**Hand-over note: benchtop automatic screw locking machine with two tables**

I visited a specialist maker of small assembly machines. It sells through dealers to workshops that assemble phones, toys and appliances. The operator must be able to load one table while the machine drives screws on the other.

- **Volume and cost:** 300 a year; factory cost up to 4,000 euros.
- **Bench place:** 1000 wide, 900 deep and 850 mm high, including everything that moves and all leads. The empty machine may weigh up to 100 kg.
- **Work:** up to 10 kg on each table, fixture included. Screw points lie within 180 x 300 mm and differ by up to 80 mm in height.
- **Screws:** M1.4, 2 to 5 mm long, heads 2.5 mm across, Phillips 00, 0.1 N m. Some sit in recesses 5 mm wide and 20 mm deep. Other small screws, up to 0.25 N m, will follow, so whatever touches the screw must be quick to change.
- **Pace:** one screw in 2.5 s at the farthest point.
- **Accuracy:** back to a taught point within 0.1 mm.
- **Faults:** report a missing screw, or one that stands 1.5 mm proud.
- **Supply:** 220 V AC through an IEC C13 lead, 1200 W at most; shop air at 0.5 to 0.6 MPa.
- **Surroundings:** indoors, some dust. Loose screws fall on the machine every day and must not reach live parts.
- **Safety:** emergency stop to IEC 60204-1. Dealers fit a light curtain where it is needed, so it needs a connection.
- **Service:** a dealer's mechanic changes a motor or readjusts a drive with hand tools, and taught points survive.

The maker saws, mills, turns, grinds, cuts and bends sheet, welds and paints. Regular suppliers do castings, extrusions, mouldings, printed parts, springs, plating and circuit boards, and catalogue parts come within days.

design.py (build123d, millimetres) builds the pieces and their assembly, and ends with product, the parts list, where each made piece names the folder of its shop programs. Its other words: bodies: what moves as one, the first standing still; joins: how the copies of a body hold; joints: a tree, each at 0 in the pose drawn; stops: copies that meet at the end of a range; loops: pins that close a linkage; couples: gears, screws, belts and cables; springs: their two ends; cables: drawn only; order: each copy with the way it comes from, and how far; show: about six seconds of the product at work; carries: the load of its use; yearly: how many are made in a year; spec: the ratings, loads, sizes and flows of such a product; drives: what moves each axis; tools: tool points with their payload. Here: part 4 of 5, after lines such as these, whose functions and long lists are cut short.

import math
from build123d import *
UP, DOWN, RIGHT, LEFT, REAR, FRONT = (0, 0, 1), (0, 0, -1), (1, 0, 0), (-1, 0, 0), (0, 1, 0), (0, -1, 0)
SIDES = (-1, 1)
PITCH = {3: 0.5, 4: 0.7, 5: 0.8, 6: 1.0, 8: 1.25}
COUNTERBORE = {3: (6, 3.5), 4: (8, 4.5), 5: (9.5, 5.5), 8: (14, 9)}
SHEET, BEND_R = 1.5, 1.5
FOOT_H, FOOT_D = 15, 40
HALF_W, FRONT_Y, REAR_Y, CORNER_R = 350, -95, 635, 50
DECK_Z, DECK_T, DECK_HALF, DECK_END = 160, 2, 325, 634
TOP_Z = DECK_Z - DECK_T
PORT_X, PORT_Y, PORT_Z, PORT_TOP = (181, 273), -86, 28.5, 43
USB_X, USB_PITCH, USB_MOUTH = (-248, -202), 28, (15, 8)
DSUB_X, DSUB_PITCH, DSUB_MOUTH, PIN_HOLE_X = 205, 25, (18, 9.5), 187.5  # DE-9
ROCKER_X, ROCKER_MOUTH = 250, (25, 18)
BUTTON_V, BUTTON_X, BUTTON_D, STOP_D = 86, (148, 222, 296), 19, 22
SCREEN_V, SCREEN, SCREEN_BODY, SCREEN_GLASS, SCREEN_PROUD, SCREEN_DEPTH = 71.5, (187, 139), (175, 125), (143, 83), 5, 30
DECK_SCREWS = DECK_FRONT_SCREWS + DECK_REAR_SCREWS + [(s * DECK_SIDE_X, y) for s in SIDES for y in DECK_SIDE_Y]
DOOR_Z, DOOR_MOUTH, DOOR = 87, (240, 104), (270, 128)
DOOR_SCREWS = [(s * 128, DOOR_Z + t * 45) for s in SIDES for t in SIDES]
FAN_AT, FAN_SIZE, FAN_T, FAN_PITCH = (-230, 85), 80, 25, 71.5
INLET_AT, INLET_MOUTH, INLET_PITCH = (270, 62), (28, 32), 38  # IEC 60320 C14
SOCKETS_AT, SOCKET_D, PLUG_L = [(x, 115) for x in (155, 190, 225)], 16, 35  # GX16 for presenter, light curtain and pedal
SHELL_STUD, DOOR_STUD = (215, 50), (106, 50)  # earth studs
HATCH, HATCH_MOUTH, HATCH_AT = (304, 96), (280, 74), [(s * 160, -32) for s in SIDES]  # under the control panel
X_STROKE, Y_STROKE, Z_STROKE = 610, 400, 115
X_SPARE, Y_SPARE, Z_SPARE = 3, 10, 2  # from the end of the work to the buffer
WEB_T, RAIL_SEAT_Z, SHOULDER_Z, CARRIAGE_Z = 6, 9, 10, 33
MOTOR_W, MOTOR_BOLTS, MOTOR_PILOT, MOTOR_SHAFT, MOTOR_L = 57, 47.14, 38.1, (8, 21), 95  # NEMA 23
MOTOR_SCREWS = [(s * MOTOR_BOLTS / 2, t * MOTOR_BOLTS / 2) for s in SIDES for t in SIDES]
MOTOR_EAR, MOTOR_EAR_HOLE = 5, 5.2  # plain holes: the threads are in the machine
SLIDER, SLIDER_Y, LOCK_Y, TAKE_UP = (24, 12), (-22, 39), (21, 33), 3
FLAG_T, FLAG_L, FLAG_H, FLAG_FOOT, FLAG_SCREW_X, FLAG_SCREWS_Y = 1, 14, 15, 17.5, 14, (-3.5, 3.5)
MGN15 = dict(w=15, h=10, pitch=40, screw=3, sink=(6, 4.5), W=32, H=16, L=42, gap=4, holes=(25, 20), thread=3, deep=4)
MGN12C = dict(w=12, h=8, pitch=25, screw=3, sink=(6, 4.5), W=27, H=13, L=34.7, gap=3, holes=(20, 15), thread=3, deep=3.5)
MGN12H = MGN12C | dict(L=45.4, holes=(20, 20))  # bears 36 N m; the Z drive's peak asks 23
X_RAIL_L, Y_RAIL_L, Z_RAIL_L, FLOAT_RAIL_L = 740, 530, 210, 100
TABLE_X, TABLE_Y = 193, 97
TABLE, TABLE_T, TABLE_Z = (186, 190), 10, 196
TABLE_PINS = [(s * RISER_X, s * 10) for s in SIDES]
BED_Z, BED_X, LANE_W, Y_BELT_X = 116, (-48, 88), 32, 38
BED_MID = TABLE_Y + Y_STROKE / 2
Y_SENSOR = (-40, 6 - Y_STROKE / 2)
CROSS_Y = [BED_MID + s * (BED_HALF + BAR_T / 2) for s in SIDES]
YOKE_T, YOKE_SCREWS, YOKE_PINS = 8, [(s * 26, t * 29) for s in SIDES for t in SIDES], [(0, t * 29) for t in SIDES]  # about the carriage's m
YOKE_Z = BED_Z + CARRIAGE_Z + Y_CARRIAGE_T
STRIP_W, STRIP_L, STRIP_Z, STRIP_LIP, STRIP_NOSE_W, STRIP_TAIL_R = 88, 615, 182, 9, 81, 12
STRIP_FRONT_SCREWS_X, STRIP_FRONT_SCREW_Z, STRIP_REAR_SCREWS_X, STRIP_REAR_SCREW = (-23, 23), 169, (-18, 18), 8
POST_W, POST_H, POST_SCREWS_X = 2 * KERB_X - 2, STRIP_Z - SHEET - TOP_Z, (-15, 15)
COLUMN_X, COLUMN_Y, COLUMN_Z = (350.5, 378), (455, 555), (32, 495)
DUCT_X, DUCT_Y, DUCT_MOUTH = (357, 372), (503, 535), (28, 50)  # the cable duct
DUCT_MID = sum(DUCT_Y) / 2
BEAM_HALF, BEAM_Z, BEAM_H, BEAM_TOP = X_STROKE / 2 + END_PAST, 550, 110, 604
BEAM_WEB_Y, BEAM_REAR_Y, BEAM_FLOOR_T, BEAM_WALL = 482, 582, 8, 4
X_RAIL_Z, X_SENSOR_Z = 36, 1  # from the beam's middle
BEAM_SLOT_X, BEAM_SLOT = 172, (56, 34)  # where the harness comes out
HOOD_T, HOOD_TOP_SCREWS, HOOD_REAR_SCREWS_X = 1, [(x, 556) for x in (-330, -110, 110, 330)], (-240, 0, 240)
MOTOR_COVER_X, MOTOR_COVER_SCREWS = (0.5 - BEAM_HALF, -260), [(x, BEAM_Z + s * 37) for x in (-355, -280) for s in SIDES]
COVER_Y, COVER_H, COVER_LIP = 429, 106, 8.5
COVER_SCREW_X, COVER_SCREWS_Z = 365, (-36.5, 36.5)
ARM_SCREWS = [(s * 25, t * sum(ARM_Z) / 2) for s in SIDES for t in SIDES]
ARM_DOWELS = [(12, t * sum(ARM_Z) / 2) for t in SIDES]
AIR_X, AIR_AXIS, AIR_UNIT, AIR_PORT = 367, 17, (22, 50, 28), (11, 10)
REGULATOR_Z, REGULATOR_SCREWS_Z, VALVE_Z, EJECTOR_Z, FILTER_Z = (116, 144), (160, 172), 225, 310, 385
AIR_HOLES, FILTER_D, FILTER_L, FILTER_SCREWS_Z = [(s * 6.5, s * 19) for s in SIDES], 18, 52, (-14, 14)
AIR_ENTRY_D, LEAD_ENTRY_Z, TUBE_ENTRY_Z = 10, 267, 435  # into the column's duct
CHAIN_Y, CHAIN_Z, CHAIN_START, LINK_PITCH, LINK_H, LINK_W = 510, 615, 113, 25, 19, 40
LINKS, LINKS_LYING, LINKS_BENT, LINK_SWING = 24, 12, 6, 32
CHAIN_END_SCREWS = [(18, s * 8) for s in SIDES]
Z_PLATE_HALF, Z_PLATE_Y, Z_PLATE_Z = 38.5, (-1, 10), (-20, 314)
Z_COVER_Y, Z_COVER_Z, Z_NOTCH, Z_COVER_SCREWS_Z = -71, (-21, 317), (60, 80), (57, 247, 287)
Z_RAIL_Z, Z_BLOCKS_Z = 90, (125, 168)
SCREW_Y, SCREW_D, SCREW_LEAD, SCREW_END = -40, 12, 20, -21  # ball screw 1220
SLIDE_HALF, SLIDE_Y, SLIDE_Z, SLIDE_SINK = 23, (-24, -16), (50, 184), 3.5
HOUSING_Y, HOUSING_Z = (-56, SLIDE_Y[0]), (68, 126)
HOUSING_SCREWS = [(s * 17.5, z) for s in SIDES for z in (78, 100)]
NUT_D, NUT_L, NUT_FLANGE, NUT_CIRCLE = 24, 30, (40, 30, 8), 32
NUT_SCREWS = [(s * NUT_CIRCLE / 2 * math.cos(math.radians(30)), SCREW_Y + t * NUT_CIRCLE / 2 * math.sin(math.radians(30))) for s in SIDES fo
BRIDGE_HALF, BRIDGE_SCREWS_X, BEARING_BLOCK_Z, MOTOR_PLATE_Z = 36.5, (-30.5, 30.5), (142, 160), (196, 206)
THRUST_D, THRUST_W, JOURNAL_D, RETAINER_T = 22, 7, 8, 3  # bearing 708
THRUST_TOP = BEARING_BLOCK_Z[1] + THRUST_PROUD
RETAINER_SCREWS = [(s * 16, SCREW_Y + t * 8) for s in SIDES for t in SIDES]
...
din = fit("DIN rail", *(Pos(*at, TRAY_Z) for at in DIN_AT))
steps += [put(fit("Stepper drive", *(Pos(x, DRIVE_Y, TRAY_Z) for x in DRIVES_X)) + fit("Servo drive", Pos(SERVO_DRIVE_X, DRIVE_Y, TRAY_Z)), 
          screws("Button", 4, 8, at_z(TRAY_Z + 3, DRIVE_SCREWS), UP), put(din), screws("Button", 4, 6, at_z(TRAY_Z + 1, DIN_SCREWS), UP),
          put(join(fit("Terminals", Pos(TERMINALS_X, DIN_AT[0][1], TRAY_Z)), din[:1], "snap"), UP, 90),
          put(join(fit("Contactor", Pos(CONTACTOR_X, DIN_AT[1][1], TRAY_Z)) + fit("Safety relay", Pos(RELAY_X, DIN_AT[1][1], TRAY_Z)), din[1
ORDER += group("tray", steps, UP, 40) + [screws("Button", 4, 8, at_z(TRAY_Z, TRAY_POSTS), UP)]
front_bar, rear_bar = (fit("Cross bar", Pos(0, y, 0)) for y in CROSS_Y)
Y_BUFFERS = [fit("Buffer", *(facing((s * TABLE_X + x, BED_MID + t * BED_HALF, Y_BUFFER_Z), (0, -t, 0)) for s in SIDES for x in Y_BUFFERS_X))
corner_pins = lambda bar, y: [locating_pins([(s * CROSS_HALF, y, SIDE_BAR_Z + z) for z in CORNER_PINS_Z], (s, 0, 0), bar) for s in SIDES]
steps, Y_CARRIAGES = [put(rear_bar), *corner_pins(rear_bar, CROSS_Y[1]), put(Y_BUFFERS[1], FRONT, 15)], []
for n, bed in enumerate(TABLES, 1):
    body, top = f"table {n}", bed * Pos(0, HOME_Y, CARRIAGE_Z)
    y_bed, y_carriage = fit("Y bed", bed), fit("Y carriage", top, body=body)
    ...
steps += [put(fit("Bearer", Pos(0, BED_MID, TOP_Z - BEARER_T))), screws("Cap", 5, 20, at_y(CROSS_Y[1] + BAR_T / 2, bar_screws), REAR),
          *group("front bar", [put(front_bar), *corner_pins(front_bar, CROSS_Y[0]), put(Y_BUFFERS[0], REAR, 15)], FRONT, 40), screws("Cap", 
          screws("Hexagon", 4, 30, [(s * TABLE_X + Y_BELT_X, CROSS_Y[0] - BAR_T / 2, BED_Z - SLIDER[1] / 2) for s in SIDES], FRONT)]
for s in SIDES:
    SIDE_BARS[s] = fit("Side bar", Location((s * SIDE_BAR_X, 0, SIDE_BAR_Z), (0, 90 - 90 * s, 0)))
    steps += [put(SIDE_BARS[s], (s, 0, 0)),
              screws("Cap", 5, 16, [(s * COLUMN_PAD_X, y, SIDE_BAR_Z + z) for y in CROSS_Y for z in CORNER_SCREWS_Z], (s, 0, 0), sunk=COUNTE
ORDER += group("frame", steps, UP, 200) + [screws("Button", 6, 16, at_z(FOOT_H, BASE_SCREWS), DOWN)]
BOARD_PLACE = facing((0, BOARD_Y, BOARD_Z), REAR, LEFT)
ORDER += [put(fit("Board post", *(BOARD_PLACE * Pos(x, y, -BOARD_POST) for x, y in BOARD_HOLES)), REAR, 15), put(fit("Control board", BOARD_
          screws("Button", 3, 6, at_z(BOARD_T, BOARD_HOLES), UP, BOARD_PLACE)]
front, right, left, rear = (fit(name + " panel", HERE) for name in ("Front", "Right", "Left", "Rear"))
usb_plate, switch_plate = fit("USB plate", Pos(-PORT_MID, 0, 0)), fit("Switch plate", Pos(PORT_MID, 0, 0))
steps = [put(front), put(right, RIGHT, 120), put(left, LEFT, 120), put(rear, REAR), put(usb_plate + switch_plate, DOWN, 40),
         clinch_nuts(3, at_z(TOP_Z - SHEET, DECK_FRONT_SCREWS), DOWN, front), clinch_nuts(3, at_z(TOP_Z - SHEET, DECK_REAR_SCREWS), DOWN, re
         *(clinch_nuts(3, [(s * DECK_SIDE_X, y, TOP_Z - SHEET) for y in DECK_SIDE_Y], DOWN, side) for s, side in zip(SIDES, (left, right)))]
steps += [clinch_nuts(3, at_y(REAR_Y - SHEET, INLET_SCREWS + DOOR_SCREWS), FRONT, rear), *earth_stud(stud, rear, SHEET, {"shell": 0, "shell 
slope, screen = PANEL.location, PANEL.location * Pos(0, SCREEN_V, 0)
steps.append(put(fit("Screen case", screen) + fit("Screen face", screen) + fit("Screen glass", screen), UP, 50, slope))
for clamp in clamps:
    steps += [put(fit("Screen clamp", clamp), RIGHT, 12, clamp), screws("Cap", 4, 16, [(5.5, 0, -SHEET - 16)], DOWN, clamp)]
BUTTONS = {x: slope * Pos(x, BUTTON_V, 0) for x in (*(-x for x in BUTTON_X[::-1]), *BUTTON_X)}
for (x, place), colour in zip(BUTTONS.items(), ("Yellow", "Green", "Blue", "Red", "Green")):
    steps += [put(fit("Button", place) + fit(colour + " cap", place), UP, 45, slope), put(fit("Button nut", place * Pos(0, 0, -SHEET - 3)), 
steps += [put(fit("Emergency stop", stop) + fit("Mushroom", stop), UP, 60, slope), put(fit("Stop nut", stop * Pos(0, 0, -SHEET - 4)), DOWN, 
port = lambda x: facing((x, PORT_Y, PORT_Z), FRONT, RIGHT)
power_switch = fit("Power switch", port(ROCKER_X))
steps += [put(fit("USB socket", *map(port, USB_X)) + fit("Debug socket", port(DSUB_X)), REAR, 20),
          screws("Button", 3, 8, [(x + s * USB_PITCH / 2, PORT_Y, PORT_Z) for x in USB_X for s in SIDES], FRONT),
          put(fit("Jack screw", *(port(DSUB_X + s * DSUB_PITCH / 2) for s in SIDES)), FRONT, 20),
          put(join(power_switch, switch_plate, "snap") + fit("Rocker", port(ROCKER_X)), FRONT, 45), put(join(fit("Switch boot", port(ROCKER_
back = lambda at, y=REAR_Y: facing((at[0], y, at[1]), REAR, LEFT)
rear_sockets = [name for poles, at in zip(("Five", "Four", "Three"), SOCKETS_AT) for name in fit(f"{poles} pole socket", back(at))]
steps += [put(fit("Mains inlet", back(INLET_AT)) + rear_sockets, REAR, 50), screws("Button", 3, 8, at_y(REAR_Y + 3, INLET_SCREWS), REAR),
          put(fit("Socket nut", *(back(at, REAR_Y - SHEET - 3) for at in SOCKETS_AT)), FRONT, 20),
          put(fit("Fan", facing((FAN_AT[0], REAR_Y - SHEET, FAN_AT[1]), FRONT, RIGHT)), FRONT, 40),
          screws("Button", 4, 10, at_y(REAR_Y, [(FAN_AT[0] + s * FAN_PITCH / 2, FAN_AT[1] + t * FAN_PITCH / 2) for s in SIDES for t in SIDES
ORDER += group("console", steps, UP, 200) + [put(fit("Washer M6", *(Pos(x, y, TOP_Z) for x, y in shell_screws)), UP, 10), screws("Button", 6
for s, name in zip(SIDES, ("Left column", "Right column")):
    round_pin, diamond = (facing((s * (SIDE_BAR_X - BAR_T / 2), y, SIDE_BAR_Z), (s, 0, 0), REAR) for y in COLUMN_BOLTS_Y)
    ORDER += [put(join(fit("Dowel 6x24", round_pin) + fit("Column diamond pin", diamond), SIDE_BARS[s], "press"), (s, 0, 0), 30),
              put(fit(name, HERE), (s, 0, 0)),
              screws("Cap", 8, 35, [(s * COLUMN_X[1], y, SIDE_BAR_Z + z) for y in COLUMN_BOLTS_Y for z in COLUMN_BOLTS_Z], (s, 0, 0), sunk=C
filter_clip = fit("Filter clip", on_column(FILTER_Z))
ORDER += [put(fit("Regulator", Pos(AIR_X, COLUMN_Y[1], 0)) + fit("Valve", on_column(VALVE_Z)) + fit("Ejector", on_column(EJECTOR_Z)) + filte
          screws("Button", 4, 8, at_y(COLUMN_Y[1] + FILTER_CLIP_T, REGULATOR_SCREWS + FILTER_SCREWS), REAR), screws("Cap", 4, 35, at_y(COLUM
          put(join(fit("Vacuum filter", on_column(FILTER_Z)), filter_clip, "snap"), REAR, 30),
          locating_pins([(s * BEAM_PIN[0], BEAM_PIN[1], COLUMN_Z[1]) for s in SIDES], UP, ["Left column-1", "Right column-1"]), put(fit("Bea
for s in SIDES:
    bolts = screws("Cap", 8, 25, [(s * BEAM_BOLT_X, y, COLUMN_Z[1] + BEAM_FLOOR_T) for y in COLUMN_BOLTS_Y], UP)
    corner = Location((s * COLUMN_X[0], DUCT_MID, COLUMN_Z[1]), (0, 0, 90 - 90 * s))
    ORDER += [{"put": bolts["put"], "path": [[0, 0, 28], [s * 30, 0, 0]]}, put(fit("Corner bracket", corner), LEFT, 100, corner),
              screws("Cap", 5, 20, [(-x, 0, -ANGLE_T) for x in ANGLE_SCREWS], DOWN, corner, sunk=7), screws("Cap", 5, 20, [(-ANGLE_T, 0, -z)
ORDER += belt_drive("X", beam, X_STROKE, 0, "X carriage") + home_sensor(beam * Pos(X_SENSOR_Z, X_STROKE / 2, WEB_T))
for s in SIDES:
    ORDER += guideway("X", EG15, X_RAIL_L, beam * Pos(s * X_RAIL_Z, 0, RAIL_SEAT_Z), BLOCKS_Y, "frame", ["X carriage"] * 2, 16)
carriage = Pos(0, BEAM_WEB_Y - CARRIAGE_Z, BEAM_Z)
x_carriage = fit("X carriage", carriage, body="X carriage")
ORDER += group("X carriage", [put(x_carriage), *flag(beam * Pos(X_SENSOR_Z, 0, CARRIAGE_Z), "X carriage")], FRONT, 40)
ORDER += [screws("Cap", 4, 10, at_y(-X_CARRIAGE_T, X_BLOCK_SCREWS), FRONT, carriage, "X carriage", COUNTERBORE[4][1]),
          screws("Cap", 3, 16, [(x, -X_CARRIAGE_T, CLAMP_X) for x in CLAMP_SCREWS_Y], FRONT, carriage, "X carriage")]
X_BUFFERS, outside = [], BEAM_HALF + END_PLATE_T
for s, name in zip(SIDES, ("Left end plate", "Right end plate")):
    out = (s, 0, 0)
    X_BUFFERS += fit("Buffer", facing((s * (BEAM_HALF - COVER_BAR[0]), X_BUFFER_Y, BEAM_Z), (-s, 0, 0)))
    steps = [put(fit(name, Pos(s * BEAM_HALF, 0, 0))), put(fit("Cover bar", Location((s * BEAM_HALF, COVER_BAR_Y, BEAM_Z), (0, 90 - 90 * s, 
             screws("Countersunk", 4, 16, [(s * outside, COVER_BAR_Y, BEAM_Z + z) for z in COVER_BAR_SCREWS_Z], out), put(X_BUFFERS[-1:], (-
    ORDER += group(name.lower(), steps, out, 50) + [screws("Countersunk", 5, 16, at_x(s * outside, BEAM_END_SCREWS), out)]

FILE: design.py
ORDER += [screws("Countersunk", 4, 25, [(outside, BEAM_WEB_Y + SLIDER[1] / 2, BEAM_Z)], RIGHT),
          put(fit("Beam cover", Pos(0, COVER_Y, BEAM_Z)), FRONT), screws("Button", 4, 8, [(s * COVER_SCREW_X, COVER_Y, BEAM_Z + z) for s in SIDES for z in COVER_SCREWS_Z], FRONT)]

# The Z unit
FIXED, SLIDE, TURNING = "X carriage", "Z slide", "Z screw"
upright = lambda y, z: HEAD * facing((0, y, z), FRONT, RIGHT)
on_screw = lambda z=0: HEAD * Pos(0, SCREW_Y, z)
z_plate, z_slide = fit("Z plate", HEAD, body=FIXED), fit("Z slide", HEAD, body=SLIDE)
Z_BUFFERS = fit("Z buffer", HEAD * Pos(*Z_BUFFER_LOW, STOP_BLOCK_TOP), HEAD * facing((*Z_BUFFER_TOP, MOTOR_PLATE_Z[0]), DOWN), body=FIXED)
head = [put(z_plate), *guideway("Z", MGN15, Z_RAIL_L, upright(0, Z_RAIL_Z), [z - Z_RAIL_Z for z in Z_BLOCKS_Z], FIXED, [SLIDE] * 2, 12),
        put(fit("Stop block", HEAD, body=FIXED), FRONT, 40), screws("Cap", 4, 16, at_y(Z_PLATE_Y[1], STOP_BLOCK_SCREWS), REAR, HEAD, FIXED), put(Z_BUFFERS[:1], UP, 15),
        *home_sensor(HEAD * facing((Z_SENSOR[0], Z_PLATE_Y[0], Z_SENSOR[1]), FRONT, RIGHT), FIXED),
        put(z_slide, FRONT), screws("Cap", 3, 8, at_y(SLIDE_Y[0], Z_BLOCK_SCREWS), FRONT, HEAD, SLIDE, SLIDE_SINK)]
blade = HEAD * facing((Z_SENSOR[0], SLIDE_Y[0] - FLAG_T, Z_SENSOR[1]), FRONT, LEFT)
head += [put(fit("Flag", blade, body=SLIDE), FRONT, 30), screws("Button", 3, 6, [(FLAG_SCREW_X, y, 0) for y in FLAG_SCREWS_Y], UP, blade, SLIDE, locked=True)]
ball_screw, ball_nut = fit("Ball screw", on_screw(), body=TURNING), fit("Ball nut", on_screw(HOUSING_Z[1]), body=SLIDE)

block = [put(fit("Bearing block", HEAD, body=FIXED)),
         *(put(fit("Thrust bearing outer", on_screw(THRUST_Z + k * THRUST_W), body=FIXED) + fit("Thrust bearing inner", on_screw(THRUST_Z + k * THRUST_W), body=TURNING), UP, 25) for k in range(2)),
         put(fit("Retainer", on_screw(THRUST_TOP), body=FIXED), UP, 15), screws("Cap", 3, 8, at_z(THRUST_TOP + RETAINER_T, RETAINER_SCREWS), UP, HEAD, FIXED)]
z_motor = motor("Z motor", HEAD * facing((0, SCREW_Y, MOTOR_PLATE_Z[1]), DOWN, RIGHT), FIXED, TURNING)
PLACES["Z motor shaft"][0] *= Rot(0, 0, 90)  # its flat faces the coupling's screws
plate = [put(fit("Motor plate", HEAD, body=FIXED)), put(z_motor, UP, 40), screws("Cap", 4, 12, at_z(MOTOR_PLATE_Z[1] + MOTOR_EAR, moved((0, SCREW_Y), MOTOR_SCREWS)), UP, HEAD, FIXED),
         put(Z_BUFFERS[1:], DOWN, 15)]
nut_housing, lead_clip = fit("Nut housing", HEAD, body=SLIDE), HEAD * facing((SLIDE_HALF, *LEAD_CLIP), RIGHT, REAR)
steps = [put(nut_housing), put(join(fit("Lead clip", lead_clip, body=SLIDE), nut_housing, "glue"), RIGHT, 15),
         put(ball_screw + ball_nut, UP, 160), screws("Button", 4, 16, at_z(HOUSING_Z[1] + NUT_FLANGE[2], NUT_SCREWS), UP, HEAD, SLIDE, locked=True),
         *group("bearing block", block, UP, 50), put(fit("Locknut", on_screw(THRUST_TOP), body=TURNING), UP, 30), put(fit("Coupling", on_screw(), body=TURNING), UP, 30),
         *group("motor plate", plate, UP, 40), screws("Set", 4, 6, [(0, -flat - 6, z) for flat, z in COUPLING_SCREWS], FRONT, on_screw(), TURNING, locked=True)]
steps[-1]["travel"] = 15
head += group("Z drive", steps, FRONT, 90) + [screws("Cap", 5, 16, at_y(Z_PLATE_Y[1], BRIDGE_SCREWS), REAR, HEAD, FIXED, COUNTERBORE[5][1])]

# Driver and nozzle on the float rail
on_bit = lambda z=0: HEAD * Pos(0, BIT_Y, z)
SLEEVE = on_bit() * Rot(0, 0, -PORT_TURN)
FITTING = SLEEVE * facing((PORT_FLAT, 0, PORT_ON_SLEEVE), RIGHT)
float_plate = fit("Float plate", HEAD, body=SLIDE)
head += [put(float_plate, FRONT), screws("Cap", 4, 45, at_y(FLOAT_PLATE_Y[0], HOUSING_SCREWS), FRONT, HEAD, SLIDE),
         *guideway("Float", MGN12H, FLOAT_RAIL_L, upright(FLOAT_SEAT_Y, FLOAT_RAIL_Z), [], SLIDE, [], 8),
         *(put(fit(name + " block", upright(FLOAT_SEAT_Y, z), body=name.lower()), DOWN, 100) for name, z in (("Driver", DRIVER_BLOCK_Z), ("Nozzle", NOZZLE_BLOCK_Z))),
         *home_sensor(HEAD * facing((FLOAT_PLATE_X[1], *FLOAT_SENSOR), RIGHT, REAR), SLIDE)]
under_eye = lambda z: HEAD * facing((*LIMIT_ROD, NOZZLE_EYE_Z[0] - z), DOWN)
rod_washer = fit("Washer M4", under_eye(0), body=SLIDE)
flange, crown = on_bit(DRIVER_Z[0]), on_bit(DRIVER_Z[1])
driver = fit("Driver motor", flange, body="driver") + fit("Driver chuck", flange, body="spindle")
driver_bracket, nozzle_bracket = fit("Driver bracket", HEAD, body="driver"), fit("Nozzle bracket", HEAD, body="nozzle")
head += [{"put": driver_bracket, "path": [[0, 0, -3], [0, -90, 0]]},
         screws("Button", 3, 8, at_y(FLOAT_Y - LEG_T, block_holes(MGN12H, 0, DRIVER_BLOCK_Z)), FRONT, HEAD, "driver", locked=True),
         put(driver + fit("Driver sleeve", flange, body="driver") + fit("Driver socket", crown, body="driver"), UP, 300),
         screws("Cap", 4, 16, at_z(0, DRIVER_SCREWS), DOWN, on_bit(DRIVER_PLATE_Z[0]), "driver"),
         *group("guide post", [put(fit("Guide post", HEAD * Pos(*GUIDE_POST, 0), body="driver")), put(fit("Nut M4", HEAD * Pos(*GUIDE_POST, DRIVER_PLATE_Z[0] - NUT_M4_H), body="driver"), UP, 15)], DOWN, 80),
         put(fit("Driver spring", HEAD * Pos(*LIMIT_ROD, DRIVER_Z[0]), body=SLIDE), LEFT, 30),
         put(fit("Nut M4", HEAD * Pos(*LIMIT_ROD, HOUSING_Z[0] - NUT_M4_H), body=SLIDE), LEFT, 30), put(fit("Limit rod", HEAD * Pos(*LIMIT_ROD, 0), body=SLIDE), DOWN, 120),
         put(fit("Nozzle spring", HEAD * Pos(*GUIDE_POST, NOZZLE_BACK_TOP), body="nozzle"), DOWN, 70), put(nozzle_bracket, DOWN, 50),
         put(rod_washer, DOWN, 15), put(fit("Lock nut M4", under_eye(0.8), body=SLIDE), DOWN, 15),
         screws("Cap", 3, 16, at_y(FLOAT_Y - NOZZLE_BACK_T, block_holes(MGN12C, 0, NOZZLE_BLOCK_Z)), FRONT, HEAD, "nozzle"),
         put(fit("Nozzle sleeve", SLEEVE, body="nozzle"), DOWN, 40),
         {"put": fit("Bit bush", on_bit(SLEEVE_Z[1] - BUSH_POCKET[1]), body="nozzle"), "path": [[0, 0, 8], [0, -40, 0]]},
         {"put": fit("Gland", on_bit(NOZZLE_PLATE_Z[1]), body="nozzle"), "path": [[0, 0, 10], [0, -40, 0]]}]
shelf, HEAD_SOCKETS = fit("Chain shelf", HEAD, body=FIXED), [HEAD * facing((0, Z_PLATE_Y[1] + SHELF_T, z), REAR, UP) for z in HEAD_SOCKETS_Z]
head += [*group("chain shelf", [put(shelf), clinch_nuts(4, at_z(SHELF_Z - SHELF_T, SHELF_NUTS), DOWN, shelf, HEAD, FIXED),
                                put(fit("Signal socket", HEAD_SOCKETS[0], body=FIXED) + fit("Six pole socket", HEAD_SOCKETS[1], body=FIXED), REAR, 20),
                                put(fit("Socket nut", *(place * Pos(0, 0, -SHELF_T - 3) for place in HEAD_SOCKETS), body=FIXED), FRONT, 15)], REAR, 40),
         screws("Button", 4, 12, at_y(Z_PLATE_Y[1] + SHELF_T, SHELF_SCREWS), REAR, HEAD, FIXED, locked=True)]
arm_rear = lambda spots: [(x, 0, z) for x, z in spots]
round_pin, diamond = (carriage * facing(spot, FRONT, UP) for spot in arm_rear(ARM_DOWELS))
*cover_screws, clip_screw = [(s * (Z_PLATE_HALF + SHEET), sum(Z_PLATE_Y) / 2, z) for s in SIDES for z in Z_COVER_SCREWS_Z]
ORDER += [put(join(fit("Dowel 6x30", round_pin, body=FIXED) + fit("Head diamond pin", diamond, body=FIXED), x_carriage, "press"), FRONT, 40),
          *group("head", head, FRONT, 150), screws("Cap", 5, 30, arm_rear(ARM_SCREWS), REAR, carriage, FIXED),
          put(join(fit("Bit", on_bit(), body="spindle"), driver[1:], "snap"), DOWN, 110),  # held by the chuck's ball latch
          put(fit("Nozzle tip", on_bit(), body="nozzle"), DOWN, 40), put(fit("Fitting", FITTING, body="nozzle"), UP, 30, FITTING),
          put(fit("Z cover", HEAD, body=FIXED), UP, 350),
          *(screws("Button", 3, 6, [spot for spot in cover_screws if spot[0] * s > 0], (s, 0, 0), HEAD, FIXED) for s in SIDES),
          put(fit("Cable clip", HEAD, body=FIXED), RIGHT, 20), screws("Button", 3, 8, [clip_screw], RIGHT, HEAD, FIXED, -CLIP_T),
          put(fit("Driver plug", crown, body="driver"), UP, 200), put(fit("Signal plug", HEAD_SOCKETS[0], body=FIXED) + fit("Six pole plug", HEAD_SOCKETS[1], body=FIXED), REAR, 15)]
# Where the tube is tied to the driver's cable: body, place, direction of the cable, and the side on which the tube lies
TIES = [(FIXED, (53, 405, 702), (0.45, -0.75, 0.5), (1, 0, -1)), (FIXED, (84, 364, 744), (0.45, -0.85, -0.2), DOWN), ("driver", (68, 326, 660), (-0.6, -0.2, -0.75), (1, 0, -1))]
TIE_PLACES = []
for _, at, way, side in TIES:
    across = Vector(side).cross(Vector(way))
    TIE_PLACES.append(facing(at, across.cross(Vector(way)), across) * Pos(0, 0, (CLIP_Z[0] - CLIP_Z[1]) / 2))
ORDER += [{"put": fit("Cable tie", place, body=body), "in_place": "tied"} for (body, *_), place in zip(TIES, TIE_PLACES)]
PLUG_TIE = crown * facing((0, 0, PLUG_H + 10), LEFT, REAR)
ORDER.append({"put": fit("Plug tie", PLUG_TIE, body="driver"), "in_place": "tied"})

# Hood and drag chain
LINK_BODIES = [f"link {k + 1}" for k in range(LINKS)]
anchor, chain_head = (Pos(x, CHAIN_Y, z) for x, z in (CHAIN_PINS[0], CHAIN_PINS[-1]))
ORDER += [put(fit("Beam hood", HERE), REAR, 130), screws("Button", 3, 6, at_z(BEAM_TOP + HOOD_T, HOOD_TOP_SCREWS), UP),
          screws("Button", 3, 6, [(x, BEAM_REAR_Y + HOOD_T, BEAM_Z) for x in HOOD_REAR_SCREWS_X], REAR),
          put(fit("Motor cover", Pos(0, BEAM_REAR_Y, 0)), REAR, 20), screws("Button", 3, 6, at_y(BEAM_REAR_Y + HOOD_T, MOTOR_COVER_SCREWS), REAR),
          put(join(fit("Edge trim", Pos(BEAM_SLOT_X, CHAIN_Y, BEAM_TOP)), ["Beam-1"], "snap"), UP, 15),
          put(fit("Chain anchor", anchor) + fit("Chain head", chain_head, body=FIXED)),
          screws("Button", 4, 8, at_z(BEAM_TOP + HOOD_T + 2.5 - CHAIN_Z, CHAIN_END_SCREWS), UP, anchor, locked=True),
          screws("Button", 4, 8, at_z(2.5 - LINK_H / 2, CHAIN_END_SCREWS), UP, chain_head, FIXED, locked=True)]
for k, ((x, z), angle) in enumerate(zip(CHAIN_PINS, CHAIN_ANGLES), 1):
    ORDER.append({"put": fit("Chain link", Location((x, CHAIN_Y, z), (0, 180 + angle, 0)), body=LINK_BODIES[k - 1]), "in_place": "opened"})
ORDER.append({"put": fit("Chain tie", Pos(CHAIN_START - LINK_PITCH / 2, CHAIN_Y, CHAIN_Z + (LINK_H - 1.8) / 2), body=LINK_BODIES[0]), "in_place": "tied"})

# Deck, strips, fixture plates and presenter
middle = Pos(0, DECK_END / 2, TOP_Z)
ORDER += [{"put": fit("Deck", middle) + fit("Side deck", middle, middle * Rot(0, 0, 180)), "path": [[0, 0, 22], [0, -700, 0]]}, screws("Button", 3, 6, at_z(DECK_Z, DECK_SCREWS), UP)]
for n, s in enumerate(SIDES, 1):
    body, strip, table, posts = f"table {n}", Pos(s * TABLE_X, 0, STRIP_Z), Pos(s * TABLE_X, TABLE_Y, 0), Pos(s * TABLE_X, 0, TOP_Z)
    yoke = fit("Yoke", table * Pos(0, 0, YOKE_Z), body=body)
    ORDER += [put(fit("Strip post", posts) + fit("Tail post", posts), UP, 40),
              screws("Cap", 4, 25, [(x, y, POST_H) for x in POST_SCREWS_X for y in CROSS_Y], UP, posts, sunk=COUNTERBORE[4][1]),
              *group(f"Y{n} yoke", [put(yoke), locating_pins(at_z(YOKE_Z + YOKE_H, TABLE_PINS), UP, yoke, table, body, TABLE_PIN_PROUD)], UP, 60),
              screws("Cap", 5, 16, at_z(YOKE_Z + YOKE_T, moved((0, Y_SPARE), YOKE_SCREWS)), UP, table, body),
              put(fit("Cover strip", strip), UP, 40), screws("Button", 4, 8, [(x, 0, STRIP_FRONT_SCREW_Z - STRIP_Z) for x in STRIP_FRONT_SCREWS_X], FRONT, strip),
              screws("Button", 4, 8, [(x, STRIP_L - STRIP_REAR_SCREW, 0) for x in STRIP_REAR_SCREWS_X], UP, strip),
              put(fit("Fixture plate", table * Location((0, 0, TABLE_Z - TABLE_T), (0, 0, 90 - 90 * s)), body=body)),
              screws("Cap", 5, 16, at_z(TABLE_Z, RISER_SCREWS), UP, table, body, COUNTERBORE[5][1])]
presenter = Pos(0, PRESENTER_Y, PRESENTER_Z)
display = presenter * facing((DISPLAY_AT[0], PRESENTER_STEP, DISPLAY_AT[1]), FRONT, RIGHT)
unit = [name for part in ("frame", "case", "lid", "escapement") for name in fit("Presenter " + part, presenter)]
keypad = join(fit("Presenter display", display), ["Presenter case-1"], "glue")
unit += fit("Presenter eye", *(presenter * Pos(s * 25, PICK_Y, PRESENTER_DECK) for s in SIDES)) + keypad
unit += join(fit("Presenter digits", display) + fit("Presenter key", *(display * Pos(x, -9, 0) for x in (-13, -2, 13))) + fit("Presenter lamp", display * Pos(5.5, -9, 0)), keypad, "glue")
steps = [put(fit("Presenter seat", Pos(0, 0, SEAT_Z))), put(fit("Presenter stop", Pos(0, STOP_Y, PRESENTER_Z))),
         screws("Button", 3, 25, [(x, STOP_Y, PRESENTER_Z + STOP[2]) for x in STOP_SCREWS_X], UP),
         put(unit, REAR, 220), screws("Set", 4, 10, [(0, PRESENTER_Y - 10, PRESENTER_Z + STOP_SET_Z)], FRONT),
         put(fit("Washer M4", *(facing(spot, DOWN) for spot in at_z(SEAT_Z, PRESENTER_SCREWS))), DOWN, 8), screws("Hexagon", 4, 20, at_z(SEAT_Z - 0.8, PRESENTER_SCREWS), DOWN)]
ORDER += [put(fit("Stand", Pos(0, 0, DECK_Z))), screws("Button", 4, 16, at_z(DECK_Z + STAND_T, STAND_SCREWS), UP), *group("presenter", steps, REAR, 360)]
for s in SIDES:
    spots = [(s * STAND_HALF, y, SEAT_Z + SEAT_T / 2) for y in STAND_SLOTS_Y]
    ORDER += [put(fit("Washer M5", *(facing(spot, (s, 0, 0)) for spot in spots)), (s, 0, 0), 8), screws("Cap", 5, 12, spots, (s, 0, 0), sunk=-1)]
door = fit("Rear door", back((0, DOOR_Z)))
ORDER += [*group("door", [put(door), *earth_stud(facing((DOOR_STUD[0], REAR_Y + SHEET, DOOR_STUD[1]), FRONT, UP), door, SHEET, {"door": 0})], REAR, 30),
          screws("Button", 3, 6, at_y(REAR_Y + SHEET, DOOR_SCREWS), REAR),
          put(fit("Five pole plug", back(SOCKETS_AT[0])) + fit("Socket cap", back(SOCKETS_AT[1]), back(SOCKETS_AT[2])), REAR, 15),
          put(fit("Hatch", *(Pos(*at, FOOT_H - SHEET) for at in HATCH_AT)) + fit("Motor hatch", *(Pos(*at, FOOT_H - SHEET) for at in MOTOR_HATCH_AT)), DOWN, 10),
          screws("Button", 3, 8, at_z(FOOT_H - SHEET, HATCH_SCREWS), DOWN)]


def copies(piece, shape):
    return [place * shape for place in PLACES[piece]]


def screw_copies(piece):
    return copies(piece, make_screw(*SCREWS[piece]))


# ---------------------------------------------------------------- cables and tubes; inside the console and the bridge
#
# Rails
#   220 V AC, 5.5 A   mains inlet (fuse, filter) - power switch, both poles - terminals - both supplies; 1.5 mm2
#   earth             mains inlet - stud of the base plate - terminals - both supplies, and - stud of the console - door; 1.5 mm2
#                     hatches and tray are screwed to the base plate metal on metal, the frame in its bare threads, the deck's panels to the console
#                     on spots that are masked bare; the bridge carries 48 V at most
#   48 V, 12.5 A      motor supply - contactor (2.5 mm2) - each of the five drives (1 mm2)
#   24 V, 4.5 A       logic supply - control board, which fuses it and makes 5 V and 3.3 V
#   air, 0.55 MPa     regulator - valve - ejector; its vacuum - filter - right column - chain - nozzle
# Stop circuit, category 1
#   two channels      safety relay - one NC contact of the emergency stop each - curtain socket (two relay contacts of the curtain or of an interlocked guard; open while the socket is capped) - safety relay
#   braking           the drives hold it to 100 N on X, Y1 and Y2, below the belts' tension
#   0.2 s later       its delayed contacts drop the contactor's coil and the Z brake, whatever the board does
#   restart           second contact of the reset button - the contactor's mirror contact - safety relay: a welded contactor or a shorted channel bars it
# Loads
#   X motor, encoder            stepper drive 1, 6 A     one cable, left column, plug      board: pulse X
#   Y1, Y2 motors, encoders     stepper drives 2, 3      one cable and plug each           board: pulse Y1, pulse Y2
#   Z motor, encoder            stepper drive 4          one cable, right column, chain, lower plug on the head    board: pulse Z
#   Z brake, 0.2 A, home Z, float sensor                 one cable, right column, chain, upper plug on the head    board: head
#   screwdriver, encoder        servo drive, 10 A        one cable, right column, chain, plug
#   servo drive                 board: driver; start, torque reached and fault on wires, and RS-485 for each program's torque, speed and angle and for their results
#   float sensor                dark from 1 mm of float: at the taught depth it means a screw that stands high, above it a collision, and Z stops
#   three home sensors          board: home X (left column), home Y1, home Y2
#   safety relay, contactor     board: relay
#   valve, vacuum switch        board: air, right column     presenter, 0.4 A      plug on the rear panel, board: presenter
#   fan, 0.1 A                  board: fan                   screen, 0.25 A        board: screen
#   five buttons                board: panel left, panel right
#   sockets                     board: usb, debug, pedal; the second USB socket belongs to the screen

CABLES, BEND, ROLLING_BEND = [], 3.5, 5  # bends, in diameters
BROWN, BLUE, EARTH, RED, GREY, SHEATH = "#6b3e1e plastic", "#1f4fb5 plastic", "#8fb81e plastic", "#c0281e plastic", "#8a8d91 plastic", "black rubber"


def station(body, point, way):
    return [body, [round(v, 2) + 0 for v in Vector(point)], [round(v, 4) + 0 for v in Vector(way).normalized()]]


def laid(d, corners, body="frame", bend=BEND):
    """Straight runs from corner to corner, joined by bends."""
    points = [Vector(corner) for corner in corners]
    ways = [(b - a).normalized() for a, b in zip(points, points[1:])]
    row = [station(body, points[0], ways[0])]
    for corner, before, after in zip(points[1:], ways, ways[1:]):
        reach = bend * d * math.tan(math.radians(before.get_angle(after) / 2))
        row += [station(body, corner - before * reach, before), station(body, corner + after * reach, after)]
    return row + [station(body, points[-1], ways[-1])]


def cable(d, finish, *corners, then=()):
    CABLES.append({"d": d, "finish": finish, "through": laid(d, corners) + list(then)})


def spot(place, *point):
    return tuple((place * Pos(point)).position)


LANES = iter([(x, z) for z in (50, 62, 74) for x in range(122, 195, 9)])  # through the right windows of the cross bars
PLUG_TOP = BOARD_T + 7


def at_socket(socket, lane, shift=0):
    """From a lane through the rear cross bar to a socket of the board."""
    u, v, _ = BOARD_SOCKETS[socket]
    x, y, z = spot(BOARD_PLACE, u + shift, v, PLUG_TOP)
    behind = y + 16 + abs(lane[0]) % 5 * 3.5
    return [(lane[0], behind, lane[1]), (x, behind, z), (x, y, z)]


def to_board(d, finish, socket, corners, shift=0):
    """Corners lead to where the cable turns into the next free lane."""
    x, z = lane = next(LANES)
    cable(d, finish, *corners, (x, corners[-1][1], z), *at_socket(socket, lane, shift))


# Mains and earth
INLET_Y, ROCKER_Y = REAR_Y - 38, PORT_Y + 26
TERMINAL_Y, TERMINAL_Z = span(TERMINALS[1], DIN_AT[0][1]), TRAY_Z + 27
MOTOR_TERMINALS_Y, LOGIC_TERMINALS_Y = (at[1] + size[1] / 2 - 16 for at, size in ((MOTOR_SUPPLY_AT, MOTOR_SUPPLY), (LOGIC_SUPPLY_AT, LOGIC_SUPPLY)))
LOGIC_Z, WAYS_X = TRAY_Z + 22, [TERMINALS_X - 24 + 7 * k for k in range(6)]
for k, (s, colour) in enumerate(zip(SIDES, (BLUE, BROWN))):
    pin, tab, lane, z = INLET_AT[0] + 2 + s * 6, ROCKER_X + s * 5, 300 + s * 3, INLET_AT[1] + 6
    cable(2.8, colour, (pin, INLET_Y, z), (pin, 555, z), (lane, 500, z), (lane, 5, z), (tab, -35, PORT_Z + 4.5), (tab, ROCKER_Y, PORT_Z + 4.5))
    y, low = 9 + s * 3, PORT_Z - 4.5  # along the cross bar's foot, clear of the hatches
    cable(2.8, colour, (tab, ROCKER_Y, low), (tab, y, low), (-200, y, low), (-292 + s * 3, y, TERMINAL_Z), (-292 + s * 3, 465 - s * 3, TERMINAL_Z),
          (WAYS_X[k], 465 - s * 3, TERMINAL_Z), (WAYS_X[k], TERMINAL_Y[1], TERMINAL_Z))
lug = lambda lead, reach=0: spot(LUGS[lead], 17 + reach, 0, 2.5)

cable(2.8, EARTH, (INLET_AT[0] + 8, INLET_Y, INLET_AT[1] - 8), (INLET_AT[0] + 8, 583, INLET_AT[1] - 8), (320, 583, INLET_AT[1] - 8), (320, *lug("inlet")[1:]), lug("inlet"))
cable(2.8, EARTH, lug("base to shell"), lug("base to shell", 12), (246, 626, 25), lug("shell", 14), lug("shell"))
cable(2.8, EARTH, lug("shell to door"), lug("shell to door", 15), (150, 628, 40), (135, 628, 95), (112, 629, 98), lug("door", 12), lug("door"))  # slack enough to lay the door down
cable(2.8, EARTH, lug("terminals"), lug("terminals", 28), (190, 588, 42), (190, 500, 42), (WAYS_X[2], 485, 42), (WAYS_X[2], 455, TERMINAL_Z), (WAYS_X[2], TERMINAL_Y[1], TERMINAL_Z))
for k, colour in enumerate((BLUE, BROWN, EARTH)):
    cable(2.8, colour, (WAYS_X[k], TERMINAL_Y[0], TERMINAL_Z), (WAYS_X[k], MOTOR_TERMINALS_Y, TERMINAL_Z))
    x, end, y = WAYS_X[k + 3], LOGIC_SUPPLY_AT[0] - 40 + 8 * k, 262 + 5 * k
    cable(2.8, colour, (x, TERMINAL_Y[0], TERMINAL_Z), (x, 360, TERMINAL_Z), (x, 330, 76), (x, y, 76), (end, y, 76), (end, 232, LOGIC_Z), (end, LOGIC_TERMINALS_Y, LOGIC_Z))

# 48 V, to the contactor and the drives
CONTACTOR_Y, RELAY_Y = (span(unit[1], DIN_AT[1][1]) for unit in (CONTACTOR, RELAY))
DRIVE_FRONT, DRIVE_REAR = span(2 * DRIVE_PLUG_Y, DRIVE_Y)
SIGNAL_Z, POWER_Z = (TRAY_Z + z for z in DRIVE_PLUGS_Z)
DRIVES_AT = dict(zip(("pulse X", "pulse Y1", "pulse Y2", "pulse Z", "driver"), (*DRIVES_X, SERVO_DRIVE_X)))
for s, colour in zip(SIDES, (RED, SHEATH)):
    start, x, end = -174 + s * 6, -135 - s * 3, CONTACTOR_X + s * 8
    cable(3.4, colour, *at_z(TERMINAL_Z, [(start, MOTOR_TERMINALS_Y), (start, 335 - s * 3), (x, 335 - s * 3), (x, 285 + s * 3), (end, 285 + s * 3), (end, CONTACTOR_Y[1])]))
for k, x in enumerate(DRIVES_AT.values()):
    start = CONTACTOR_X - 12 + 6 * k
    cable(4.5, GREY, (start, CONTACTOR_Y[1], 78), (start, 220 + 3 * k, 78), (x, 305, POWER_Z), (x, DRIVE_FRONT, POWER_Z))

# The panel
behind = lambda x, depth, side=0: spot(BUTTONS[x], side, 0, -depth)
screen_plug = lambda x, depth: spot(screen, x, -30, -SCREEN_DEPTH - depth)
usb_y, dsub_y = PORT_Y + SHEET + 28, PORT_Y + SHEET + 14
to_board(4, GREY, "screen", [screen_plug(40, 0), screen_plug(40, 25)])
to_board(3.5, GREY, "usb", [(USB_X[0], usb_y, PORT_Z), (USB_X[0], -38, PORT_Z), (-190, -12, 38)])
to_board(3, GREY, "panel left", [behind(-BUTTON_X[0], 36, 4), behind(-BUTTON_X[0], 58, 4)])
to_board(3.5, GREY, "debug", [(DSUB_X, dsub_y, PORT_Z), (DSUB_X, -45, PORT_Z + 3), (DSUB_X, -15, 44)])
to_board(3, GREY, "panel right", [behind(BUTTON_X[1], 36, -4), behind(BUTTON_X[1], 52, -4)])
cable(3.5, GREY, (USB_X[1], usb_y, PORT_Z), (USB_X[1], -38, PORT_Z), screen_plug(-40, 22), screen_plug(-40, 0))
for a, b in ((-BUTTON_X[2], -BUTTON_X[1]), (-BUTTON_X[1], -BUTTON_X[0]), (BUTTON_X[0], BUTTON_X[1])):
    cable(2.5, GREY, behind(a, 36, 4), behind(a, 48, 4), behind(b, 48, -4), behind(b, 36, -4))

# The stop circuit
for d, start, z in ((4, [behind(BUTTON_X[2], 49), behind(BUTTON_X[2], 66)], 86), (3, [behind(-BUTTON_X[2], 36, -4), behind(-BUTTON_X[2], 64, -4)], 92)):
    cable(d, RED, *start, (2 * z - 45, start[-1][1], z), (2 * z - 45, 70, z), (RELAY_X, 95, z), (RELAY_X, RELAY_Y[0], z))
x, z = next(LANES)
cable(4, RED, (SOCKETS_AT[1][0], REAR_Y - 12, SOCKETS_AT[1][1]), (SOCKETS_AT[1][0], 606, SOCKETS_AT[1][1]), (x, 598, z), (x, 270, z), (RELAY_X, 245, 92), (RELAY_X, RELAY_Y[1], 92))
cable(4, RED, (RELAY_X, RELAY_Y[0], TERMINAL_Z), (RELAY_X, 100, TERMINAL_Z), (CONTACTOR_X, 100, TERMINAL_Z), (CONTACTOR_X, CONTACTOR_Y[0], TERMINAL_Z))
to_board(4, RED, "relay", [(RELAY_X, RELAY_Y[1], 68), (RELAY_X, 235, 68)])

# The rest of the console
for k, (x, colour) in enumerate(((LOGIC_SUPPLY_AT[0] + 30, RED), (LOGIC_SUPPLY_AT[0] + 38, SHEATH))):
    to_board(2.2, colour, "supply", [(x, LOGIC_TERMINALS_Y, LOGIC_Z), (x, 245 - 5 * k, LOGIC_Z)], 2.5 * k - 1.25)
for k, (socket, x) in enumerate(DRIVES_AT.items()):
    to_board(3.5, GREY, socket, [(x, DRIVE_REAR, SIGNAL_Z), (x, 462 - 5 * k, SIGNAL_Z)])
x, z = SOCKETS_AT[0]
cable(4, "#c9a514 plastic", (45, PRESENTER_Y + PRESENTER_L, 215), (45, 515, 215), (72, 525, 190), (45, 550, DECK_Z + 2.2), (45, 650, DECK_Z + 2.2), (70, 690, z), (x, 690, z), (x, REAR_Y + PLUG_L, z))
sensor = lambda s, z: (s * TABLE_X + Y_SENSOR[0], BED_MID + Y_SENSOR[1], z)
to_board(2.5, GREY, "home Y2", [sensor(1, BED_Z + SHOULDER_Z), sensor(1, 100), (sensor(1, 0)[0] - 5, 130, 90)])
before_fan = lambda x, z, socket: [(x, 596, z), (-170, 596, z), (-130, at_socket(socket, (x, z))[0][1], z), *at_socket(socket, (x, z))[1:]]
cable(2.5, GREY, sensor(-1, BED_Z + SHOULDER_Z), sensor(-1, 86), *before_fan(sensor(-1, 0)[0], 86, "home Y1"))
fan = FAN_AT[0] + FAN_SIZE / 2
for s, colour in zip(SIDES, (RED, SHEATH)):
    cable(1.6, colour, (fan, 614, 55 + 2 * s), *at_socket("fan", (fan, 55), 1.25 * s)[1:])
for (x, z), socket in zip(SOCKETS_AT[::2], ("presenter", "pedal")):
    cable(3, GREY, (x, REAR_Y - 12, z), (x, 606, z), (130, 606, z), *at_socket(socket, (x, z))[1:])

# The motors of Y1, Y2 and X
lead = lambda axis, reach=0: spot(BELT_AXES[axis]["drive"], 0, -MOTOR_W / 2 - PLUG_L - reach, MOTOR_LEAD_Z)
for axis in ("Y1", "Y2"):
    x = DRIVES_AT["pulse " + axis]
    cable(6, SHEATH, (x, DRIVE_REAR, POWER_Z), (x, lead(axis, 22)[1], POWER_Z), lead(axis, 22), lead(axis))
duct, under = sum(DUCT_X) / 2, COLUMN_Z[1] + BEAM_FLOOR_T + 4
x, y = DRIVES_X[0], DUCT_MID + 6
cable(6, SHEATH, (x, DRIVE_REAR, POWER_Z), (x, 458, POWER_Z), (-265, 458, POWER_Z), (-300, y, POWER_Z), (-duct, y, POWER_Z), (-duct, y, under + 3), (lead("X", 40)[0], y, under), lead("X", 40), lead("X"))
x, y = -X_STROKE / 2, DUCT_MID - 8
cable(2.5, GREY, (x, BEAM_WEB_Y - WEB_T, BEAM_Z + X_SENSOR_Z), (x, y, BEAM_Z + X_SENSOR_Z), (x, y, under + 3), (-duct, y, under + 3), (-duct, y, 78), (-250, y, 78), (-250, 560, 92), *before_fan(-250, 92, "home X"))


# Up the right column, along the beam and through the chain to the head
def at_foot(offset, z):
    """From the console into the column's duct."""
    return [(285, DUCT_MID + offset, z), (duct, DUCT_MID + offset, z)]


def to_head(d, finish, offset, start, end):
    """Start leads into the column's duct; end goes on from the chain's mouth."""
    lane, slot = CHAIN_Y + offset, BEAM_SLOT_X - 3
    chain = [station(body, ((a[0] + b[0]) / 2, lane, (a[1] + b[1]) / 2), (b[0] - a[0], 0, b[1] - a[1])) for body, a, b in zip(LINK_BODIES, CHAIN_PINS, CHAIN_PINS[1:])]
    cable(d, finish, *start, (duct, DUCT_MID + offset, 525), (slot, lane, 525), (slot, lane, CHAIN_Z), (CHAIN_START, lane, CHAIN_Z), then=chain + end)


def from_chain(d, offset, *corners, further=0):
    x, z = CHAIN_PINS[-1]
    turn = x + LINK_PITCH + BEND * d + further
    return laid(d, [(x + LINK_PITCH / 2, CHAIN_Y + offset, z + 1), (turn, CHAIN_Y + offset, z + 1), *((turn if u is None else u, v, w) for u, v, w in corners)], FIXED)


def hung(*points):
    """A free loop: body, point and direction of each station."""
    return [station(*point) for point in points]


to_plug = lambda d, offset, socket: from_chain(d, offset, (None, CHAIN_Y + offset, socket.position.Z), spot(socket, 0, 0, PLUG_L + 12), spot(socket, 0, 0, PLUG_L))
to_head(6, SHEATH, -2, [(DRIVES_X[3], DRIVE_REAR, POWER_Z), (DRIVES_X[3], 463, POWER_Z), (250, 463, POWER_Z + 8), *at_foot(-2, POWER_Z + 8)], to_plug(6, -2, HEAD_SOCKETS[0]))
x, z = next(LANES)
to_head(5, GREY, 4, [*at_socket("head", (x, z))[::-1], (x, 480, z), (205, 480, 104), (262, 480, 104), *at_foot(4, 104)], to_plug(5, 4, HEAD_SOCKETS[1]))

# Behind the head's sockets: motor, brake, and both sensors; the float sensor's lead, of drag chain grade, rolls in a loop beside the ball nut
motor_rear, socket_rear, notch = SCREW_Y + MOTOR_W / 2, Z_PLATE_Y[1] + SHELF_T - 12, (WIRE_NOTCH_X + 3.5, sum(WIRE_NOTCH_Y) / 2)
falling, rising, to_sensor = (notch[0] + 0.5, notch[1] - 1.5), (SLIDE_HALF + 2.7, LEAD_CLIP[0]), (35, -66)
on_head = lambda body, *corners, bend=BEND: laid(2.5, [in_head(*corner) for corner in corners], body, bend)
from_socket = lambda s: [(4, socket_rear, HEAD_SOCKETS_Z[1] + 2 * s), (14, -6, 272 + 2 * s), (notch[0], -6, 250 + 3 * s), (notch[0], notch[1] + 1.5 * s, 222)]
CABLES += [{"d": d, "finish": GREY, "through": stations} for d, stations in (
    (6, on_head(FIXED, (0, socket_rear, HEAD_SOCKETS_Z[0]), (0, motor_rear + 7, HEAD_SOCKETS_Z[0]))),
    (2.5, on_head(FIXED, (-2, socket_rear, HEAD_SOCKETS_Z[1]), (-2, motor_rear, HEAD_SOCKETS_Z[1]))),
    (2.5, on_head(FIXED, *from_socket(1), (notch[0], notch[1] + 1.5, 130), (Z_SENSOR[0], -2.5, 90), (Z_SENSOR[0], -2.5, Z_SENSOR[1] + 12))),
    (2.5, on_head(FIXED, *from_socket(-1), (*falling, 135))
     + on_head(SLIDE, (*falling, 80), (*falling, LEAD_LOOP_Z[0]), (*rising, LEAD_LOOP_Z[0]), (*rising, 80), bend=ROLLING_BEND)
     + on_head(SLIDE, (*rising, LEAD_CLIP[1]), (*rising, LEAD_LOOP_Z[1]), (*to_sensor, LEAD_LOOP_Z[1]),
               (*to_sensor, 85), (FLOAT_PLATE_X[1] + 9, FLOAT_SENSOR[0], 66), (FLOAT_PLATE_X[1] + 5, FLOAT_SENSOR[0], FLOAT_SENSOR[1] + 3))))]
clip = [in_head(CLIP_X, sum(Z_PLATE_Y) / 2, z) for z in CLIP_Z]
tied = [[(body, spot(place, 0, 0, s * (CLIP_Z[1] - CLIP_Z[0]) / 2), way) for (body, _, way, _), place in zip(TIES, TIE_PLACES)] for s in SIDES]
to_head(8, SHEATH, -9.5, [(SERVO_DRIVE_X, DRIVE_REAR, POWER_Z), (SERVO_DRIVE_X, 455, POWER_Z), (262, 455, POWER_Z - 8), *at_foot(-9.5, POWER_Z - 8)],
        from_chain(8, -9.5, (CLIP_X, 445, clip[1][2]), clip[1])
        + hung(*tied[1][:2], (FIXED, (91, 341, 712), (-0.12, -0.25, -0.95)), tied[1][2], ("driver", (14, 308, 618), (-0.65, -0.2, -0.7)),
               ("driver", PLUG_TIE.position, DOWN), ("driver", spot(crown, 0, 0, PLUG_H), DOWN)))

# Air and vacuum
on_axis, port = lambda z: (AIR_X, COLUMN_Y[1] + AIR_AXIS, z), AIR_UNIT[1] / 2 + AIR_PORT[1]
for low, top in ((REGULATOR_Z[1] + AIR_PORT[1], VALVE_Z - port), (VALVE_Z + port, EJECTOR_Z - port), (EJECTOR_Z + port, FILTER_Z - FILTER_L / 2)):
    cable(6, "#2f6fd0 plastic", on_axis(low), on_axis(top))
for s, z in zip(SIDES, (VALVE_Z, EJECTOR_Z)):
    y, entry, (x, lane) = COLUMN_Y[1] + AIR_LEAD_Z, LEAD_ENTRY_Z + 1.5 * s, next(LANES)
    cable(2.5, GREY, (duct - 2.5, y, z - s * AIR_TOP[1] / 2), (duct - 2.5, y, entry), (duct - 2.5, DUCT_MID + 10 - 1.5 * s, entry), *at_foot(10 - 1.5 * s, 111)[::-1],
          (262, 490 + 2 * s, 109), (205, 490 + 2 * s, 109), (x, 490 + 2 * s, lane), *at_socket("air", (x, lane), 2.5 * s))
to_head(6, "clear", 10, [on_axis(FILTER_Z + FILTER_L / 2), (duct, COLUMN_Y[1] + AIR_AXIS, TUBE_ENTRY_Z), (duct, DUCT_Y[0] + 4, TUBE_ENTRY_Z)],
        from_chain(6, 10, (CLIP_X + 5, 470, clip[0][2]), (CLIP_X, 440, clip[0][2]), clip[0], further=20)
        + hung(*tied[0][:2], (FIXED, (91, 349, 710), (-0.1, -0.25, -0.95)), tied[0][2], ("driver", (64, 323, 600), (0.1, -0.05, -1)),
               ("nozzle", (115, 300, 488), (0.55, -0.3, -0.8)), ("nozzle", (137, 278, 435), (0, -0.35, -0.95)), ("nozzle", (108, 262, 380), (-0.8, -0.1, -0.6)),
               ("nozzle", (60, 267, 360), (-0.9, 0.3, -0.2)), ("nozzle", spot(FITTING, 0, 0, 15), toward(FITTING, DOWN))))


# ---------------------------------------------------------------- the product

def made(piece, material, finish, **more):
    return {piece: {"folder": piece.lower().replace(" ", "_"), "material": material, "finish": finish, **more}}


def bought(name, material, **pieces):
    """A bought unit: each of its pieces with finish, grams and threads."""
    rows = {piece.replace("_", " "): dict(zip(("finish", "grams", "threads"), row)) for piece, row in pieces.items()}
    return {piece: {"bought": name, "material": material, **row} for piece, row in rows.items()}


def threads(d, spots, way, length, male=False, pitch=None):
    return [{"male": male, "d": d, "pitch": pitch or PITCH[d], "from": list(spot), "to": list(Vector(spot) + Vector(way) * length)} for spot in spots]


def block_threads(guide):
    return threads(guide["thread"], at_z(guide["H"], block_holes(guide)), DOWN, guide["deep"])


ALU, STEEL, O = "aluminium 6061-T6", "steel DC01", [(0, 0, 0)]
WHITE, BLACK, BRIGHT, ANODISED = "#e4e4e4 paint", "#1c1d1f paint", "aluminium", "#1c1d1f anodised aluminium"
PIECES = {}
for names, material, finish in (
        ("Front panel, Right panel, Left panel, Rear panel, USB plate, Switch plate, Rear door, Cover strip, Beam cover, Z cover", STEEL, WHITE),
        ("Deck, Side deck", "aluminium 5052-H32", "#3a3b3d paint"), ("Beam hood, Motor cover, Chain shelf, Stand", STEEL, BLACK), ("Base plate", "mild steel S235", "zinc steel"),
        ("Tray, Flag, Fence, Hatch, Motor hatch, Motor supply plate, Logic supply plate", "galvanised steel DX51D", "zinc steel"), ("Right column, Left column, Beam", "aluminium 6063-T6", ANODISED),
        ("Right end plate, Left end plate, Float plate, Fixture plate", ALU, ANODISED), ("Corner bracket", "aluminium 6063-T6", BRIGHT),
        ("Side bar, Cross bar, Bearer, Tensioner, Belt clamp, Belt jaw, Y bed, Y carriage, Yoke, Strip post, Tail post, Cover bar, X carriage, Z plate, Stop block, Bearing block, "
         "Retainer, Motor plate, Z slide, Nut housing, Driver bracket, Nozzle bracket, Presenter seat, Presenter stop", ALU, BRIGHT),
        ("Idler pin", "steel C45", "blackened steel"), ("Driver spring, Nozzle spring", "stainless steel 304", "stainless steel"), ("Control board", "FR4", "green")):
    for name in names.split(", "):
        PIECES |= made(name, material, finish)
TURNED = "stainless steel 303", "stainless steel"
PIECES |= made("Limit rod", *TURNED, threads=[t for low, top in (ROD_THREAD, ROD_END_THREAD) for t in threads(4, [(0, 0, low)], UP, top - low, True)])
PIECES |= made("Guide post", *TURNED, threads=threads(4, [(0, 0, POST_THREAD[0])], UP, POST_THREAD[1] - POST_THREAD[0], True))
PIECES |= made("Nozzle tip", *TURNED, threads=threads(6, [(0, 0, TIP_TAIL[0][1])], DOWN, TIP_TAIL[0][1] - SLEEVE_Z[0] - TIP_RELIEF[2], True, TIP_PITCH))
PIECES |= made("Nozzle sleeve", *TURNED, threads=threads(6, [(0, 0, SLEEVE_Z[0])], UP, TIP_THREAD, pitch=TIP_PITCH) + threads(5, [(PORT_FLAT, 0, PORT_ON_SLEEVE)], LEFT, PORT_FLAT)
               + threads(NECK_D, [(0, 0, NECK_THREAD[0])], UP, NECK_THREAD[1] - NECK_THREAD[0], True, 1))
PIECES |= made("Gland", "brass C360", "brass", threads=threads(NECK_D, O, UP, GLAND_THREAD, pitch=1))
PIECES["Float plate"]["threads"] = threads(4, [(*LIMIT_ROD, HOUSING_Z[0])], UP, 10)
PIECES["Driver bracket"]["threads"] = threads(4, [(*GUIDE_POST, DRIVER_PLATE_Z[0])], UP, DRIVER_PLATE_Z[1] - DRIVER_PLATE_Z[0])

STANDARDS = {"Cap": "ISO4762", "Button": "ISO7380", "Countersunk": "ISO10642", "Set": "ISO4026", "Hexagon": "ISO4017"}
PIECES |= {name: {"bought": f"{STANDARDS[kind]} M{d}x{length}"} | ({"finish": "zinc steel"} if kind == "Button" else {}) for name, (kind, d, length) in SCREWS.items()}
PIECES |= {piece: {"bought": name} for piece, name in {
    "Nut M4": "ISO4032 M4", "Nut M6": "ISO4032 M6", "Lock nut M4": "ISO10511 M4", "Washer M3": "ISO7089 M3", "Washer M4": "ISO7089 M4", "Washer M5": "ISO7089 M5", "Washer M6": "ISO7089 M6",
    "Dowel 5x16": "ISO2338 5x16", "Dowel 6x24": "ISO2338 6x24", "Dowel 6x30": "ISO2338 6x30", "Clinch nut M3": "CLINCH M3", "Clinch nut M4": "CLINCH M4", "Standoff": "STANDOFF M4x12",
    "Earth stud": "STUD M4x16", "Idler bearing inner": "BEARING 625", "Idler bearing outer": "BEARING 625"}.items()}
DARK, METAL = "black plastic", "stainless steel"
# Each kind of line has its own number of poles, so that no plug goes into another's socket
SOCKET = ("chrome", 12, threads(SOCKET_D, O, DOWN, 12, True, 1) + threads(SOCKET_D, [(0, 0, 2)], UP, 5, True, 1))
PLUG = ("chrome", 22, threads(SOCKET_D, [(0, 0, 2.5)], UP, 4.5, pitch=1))
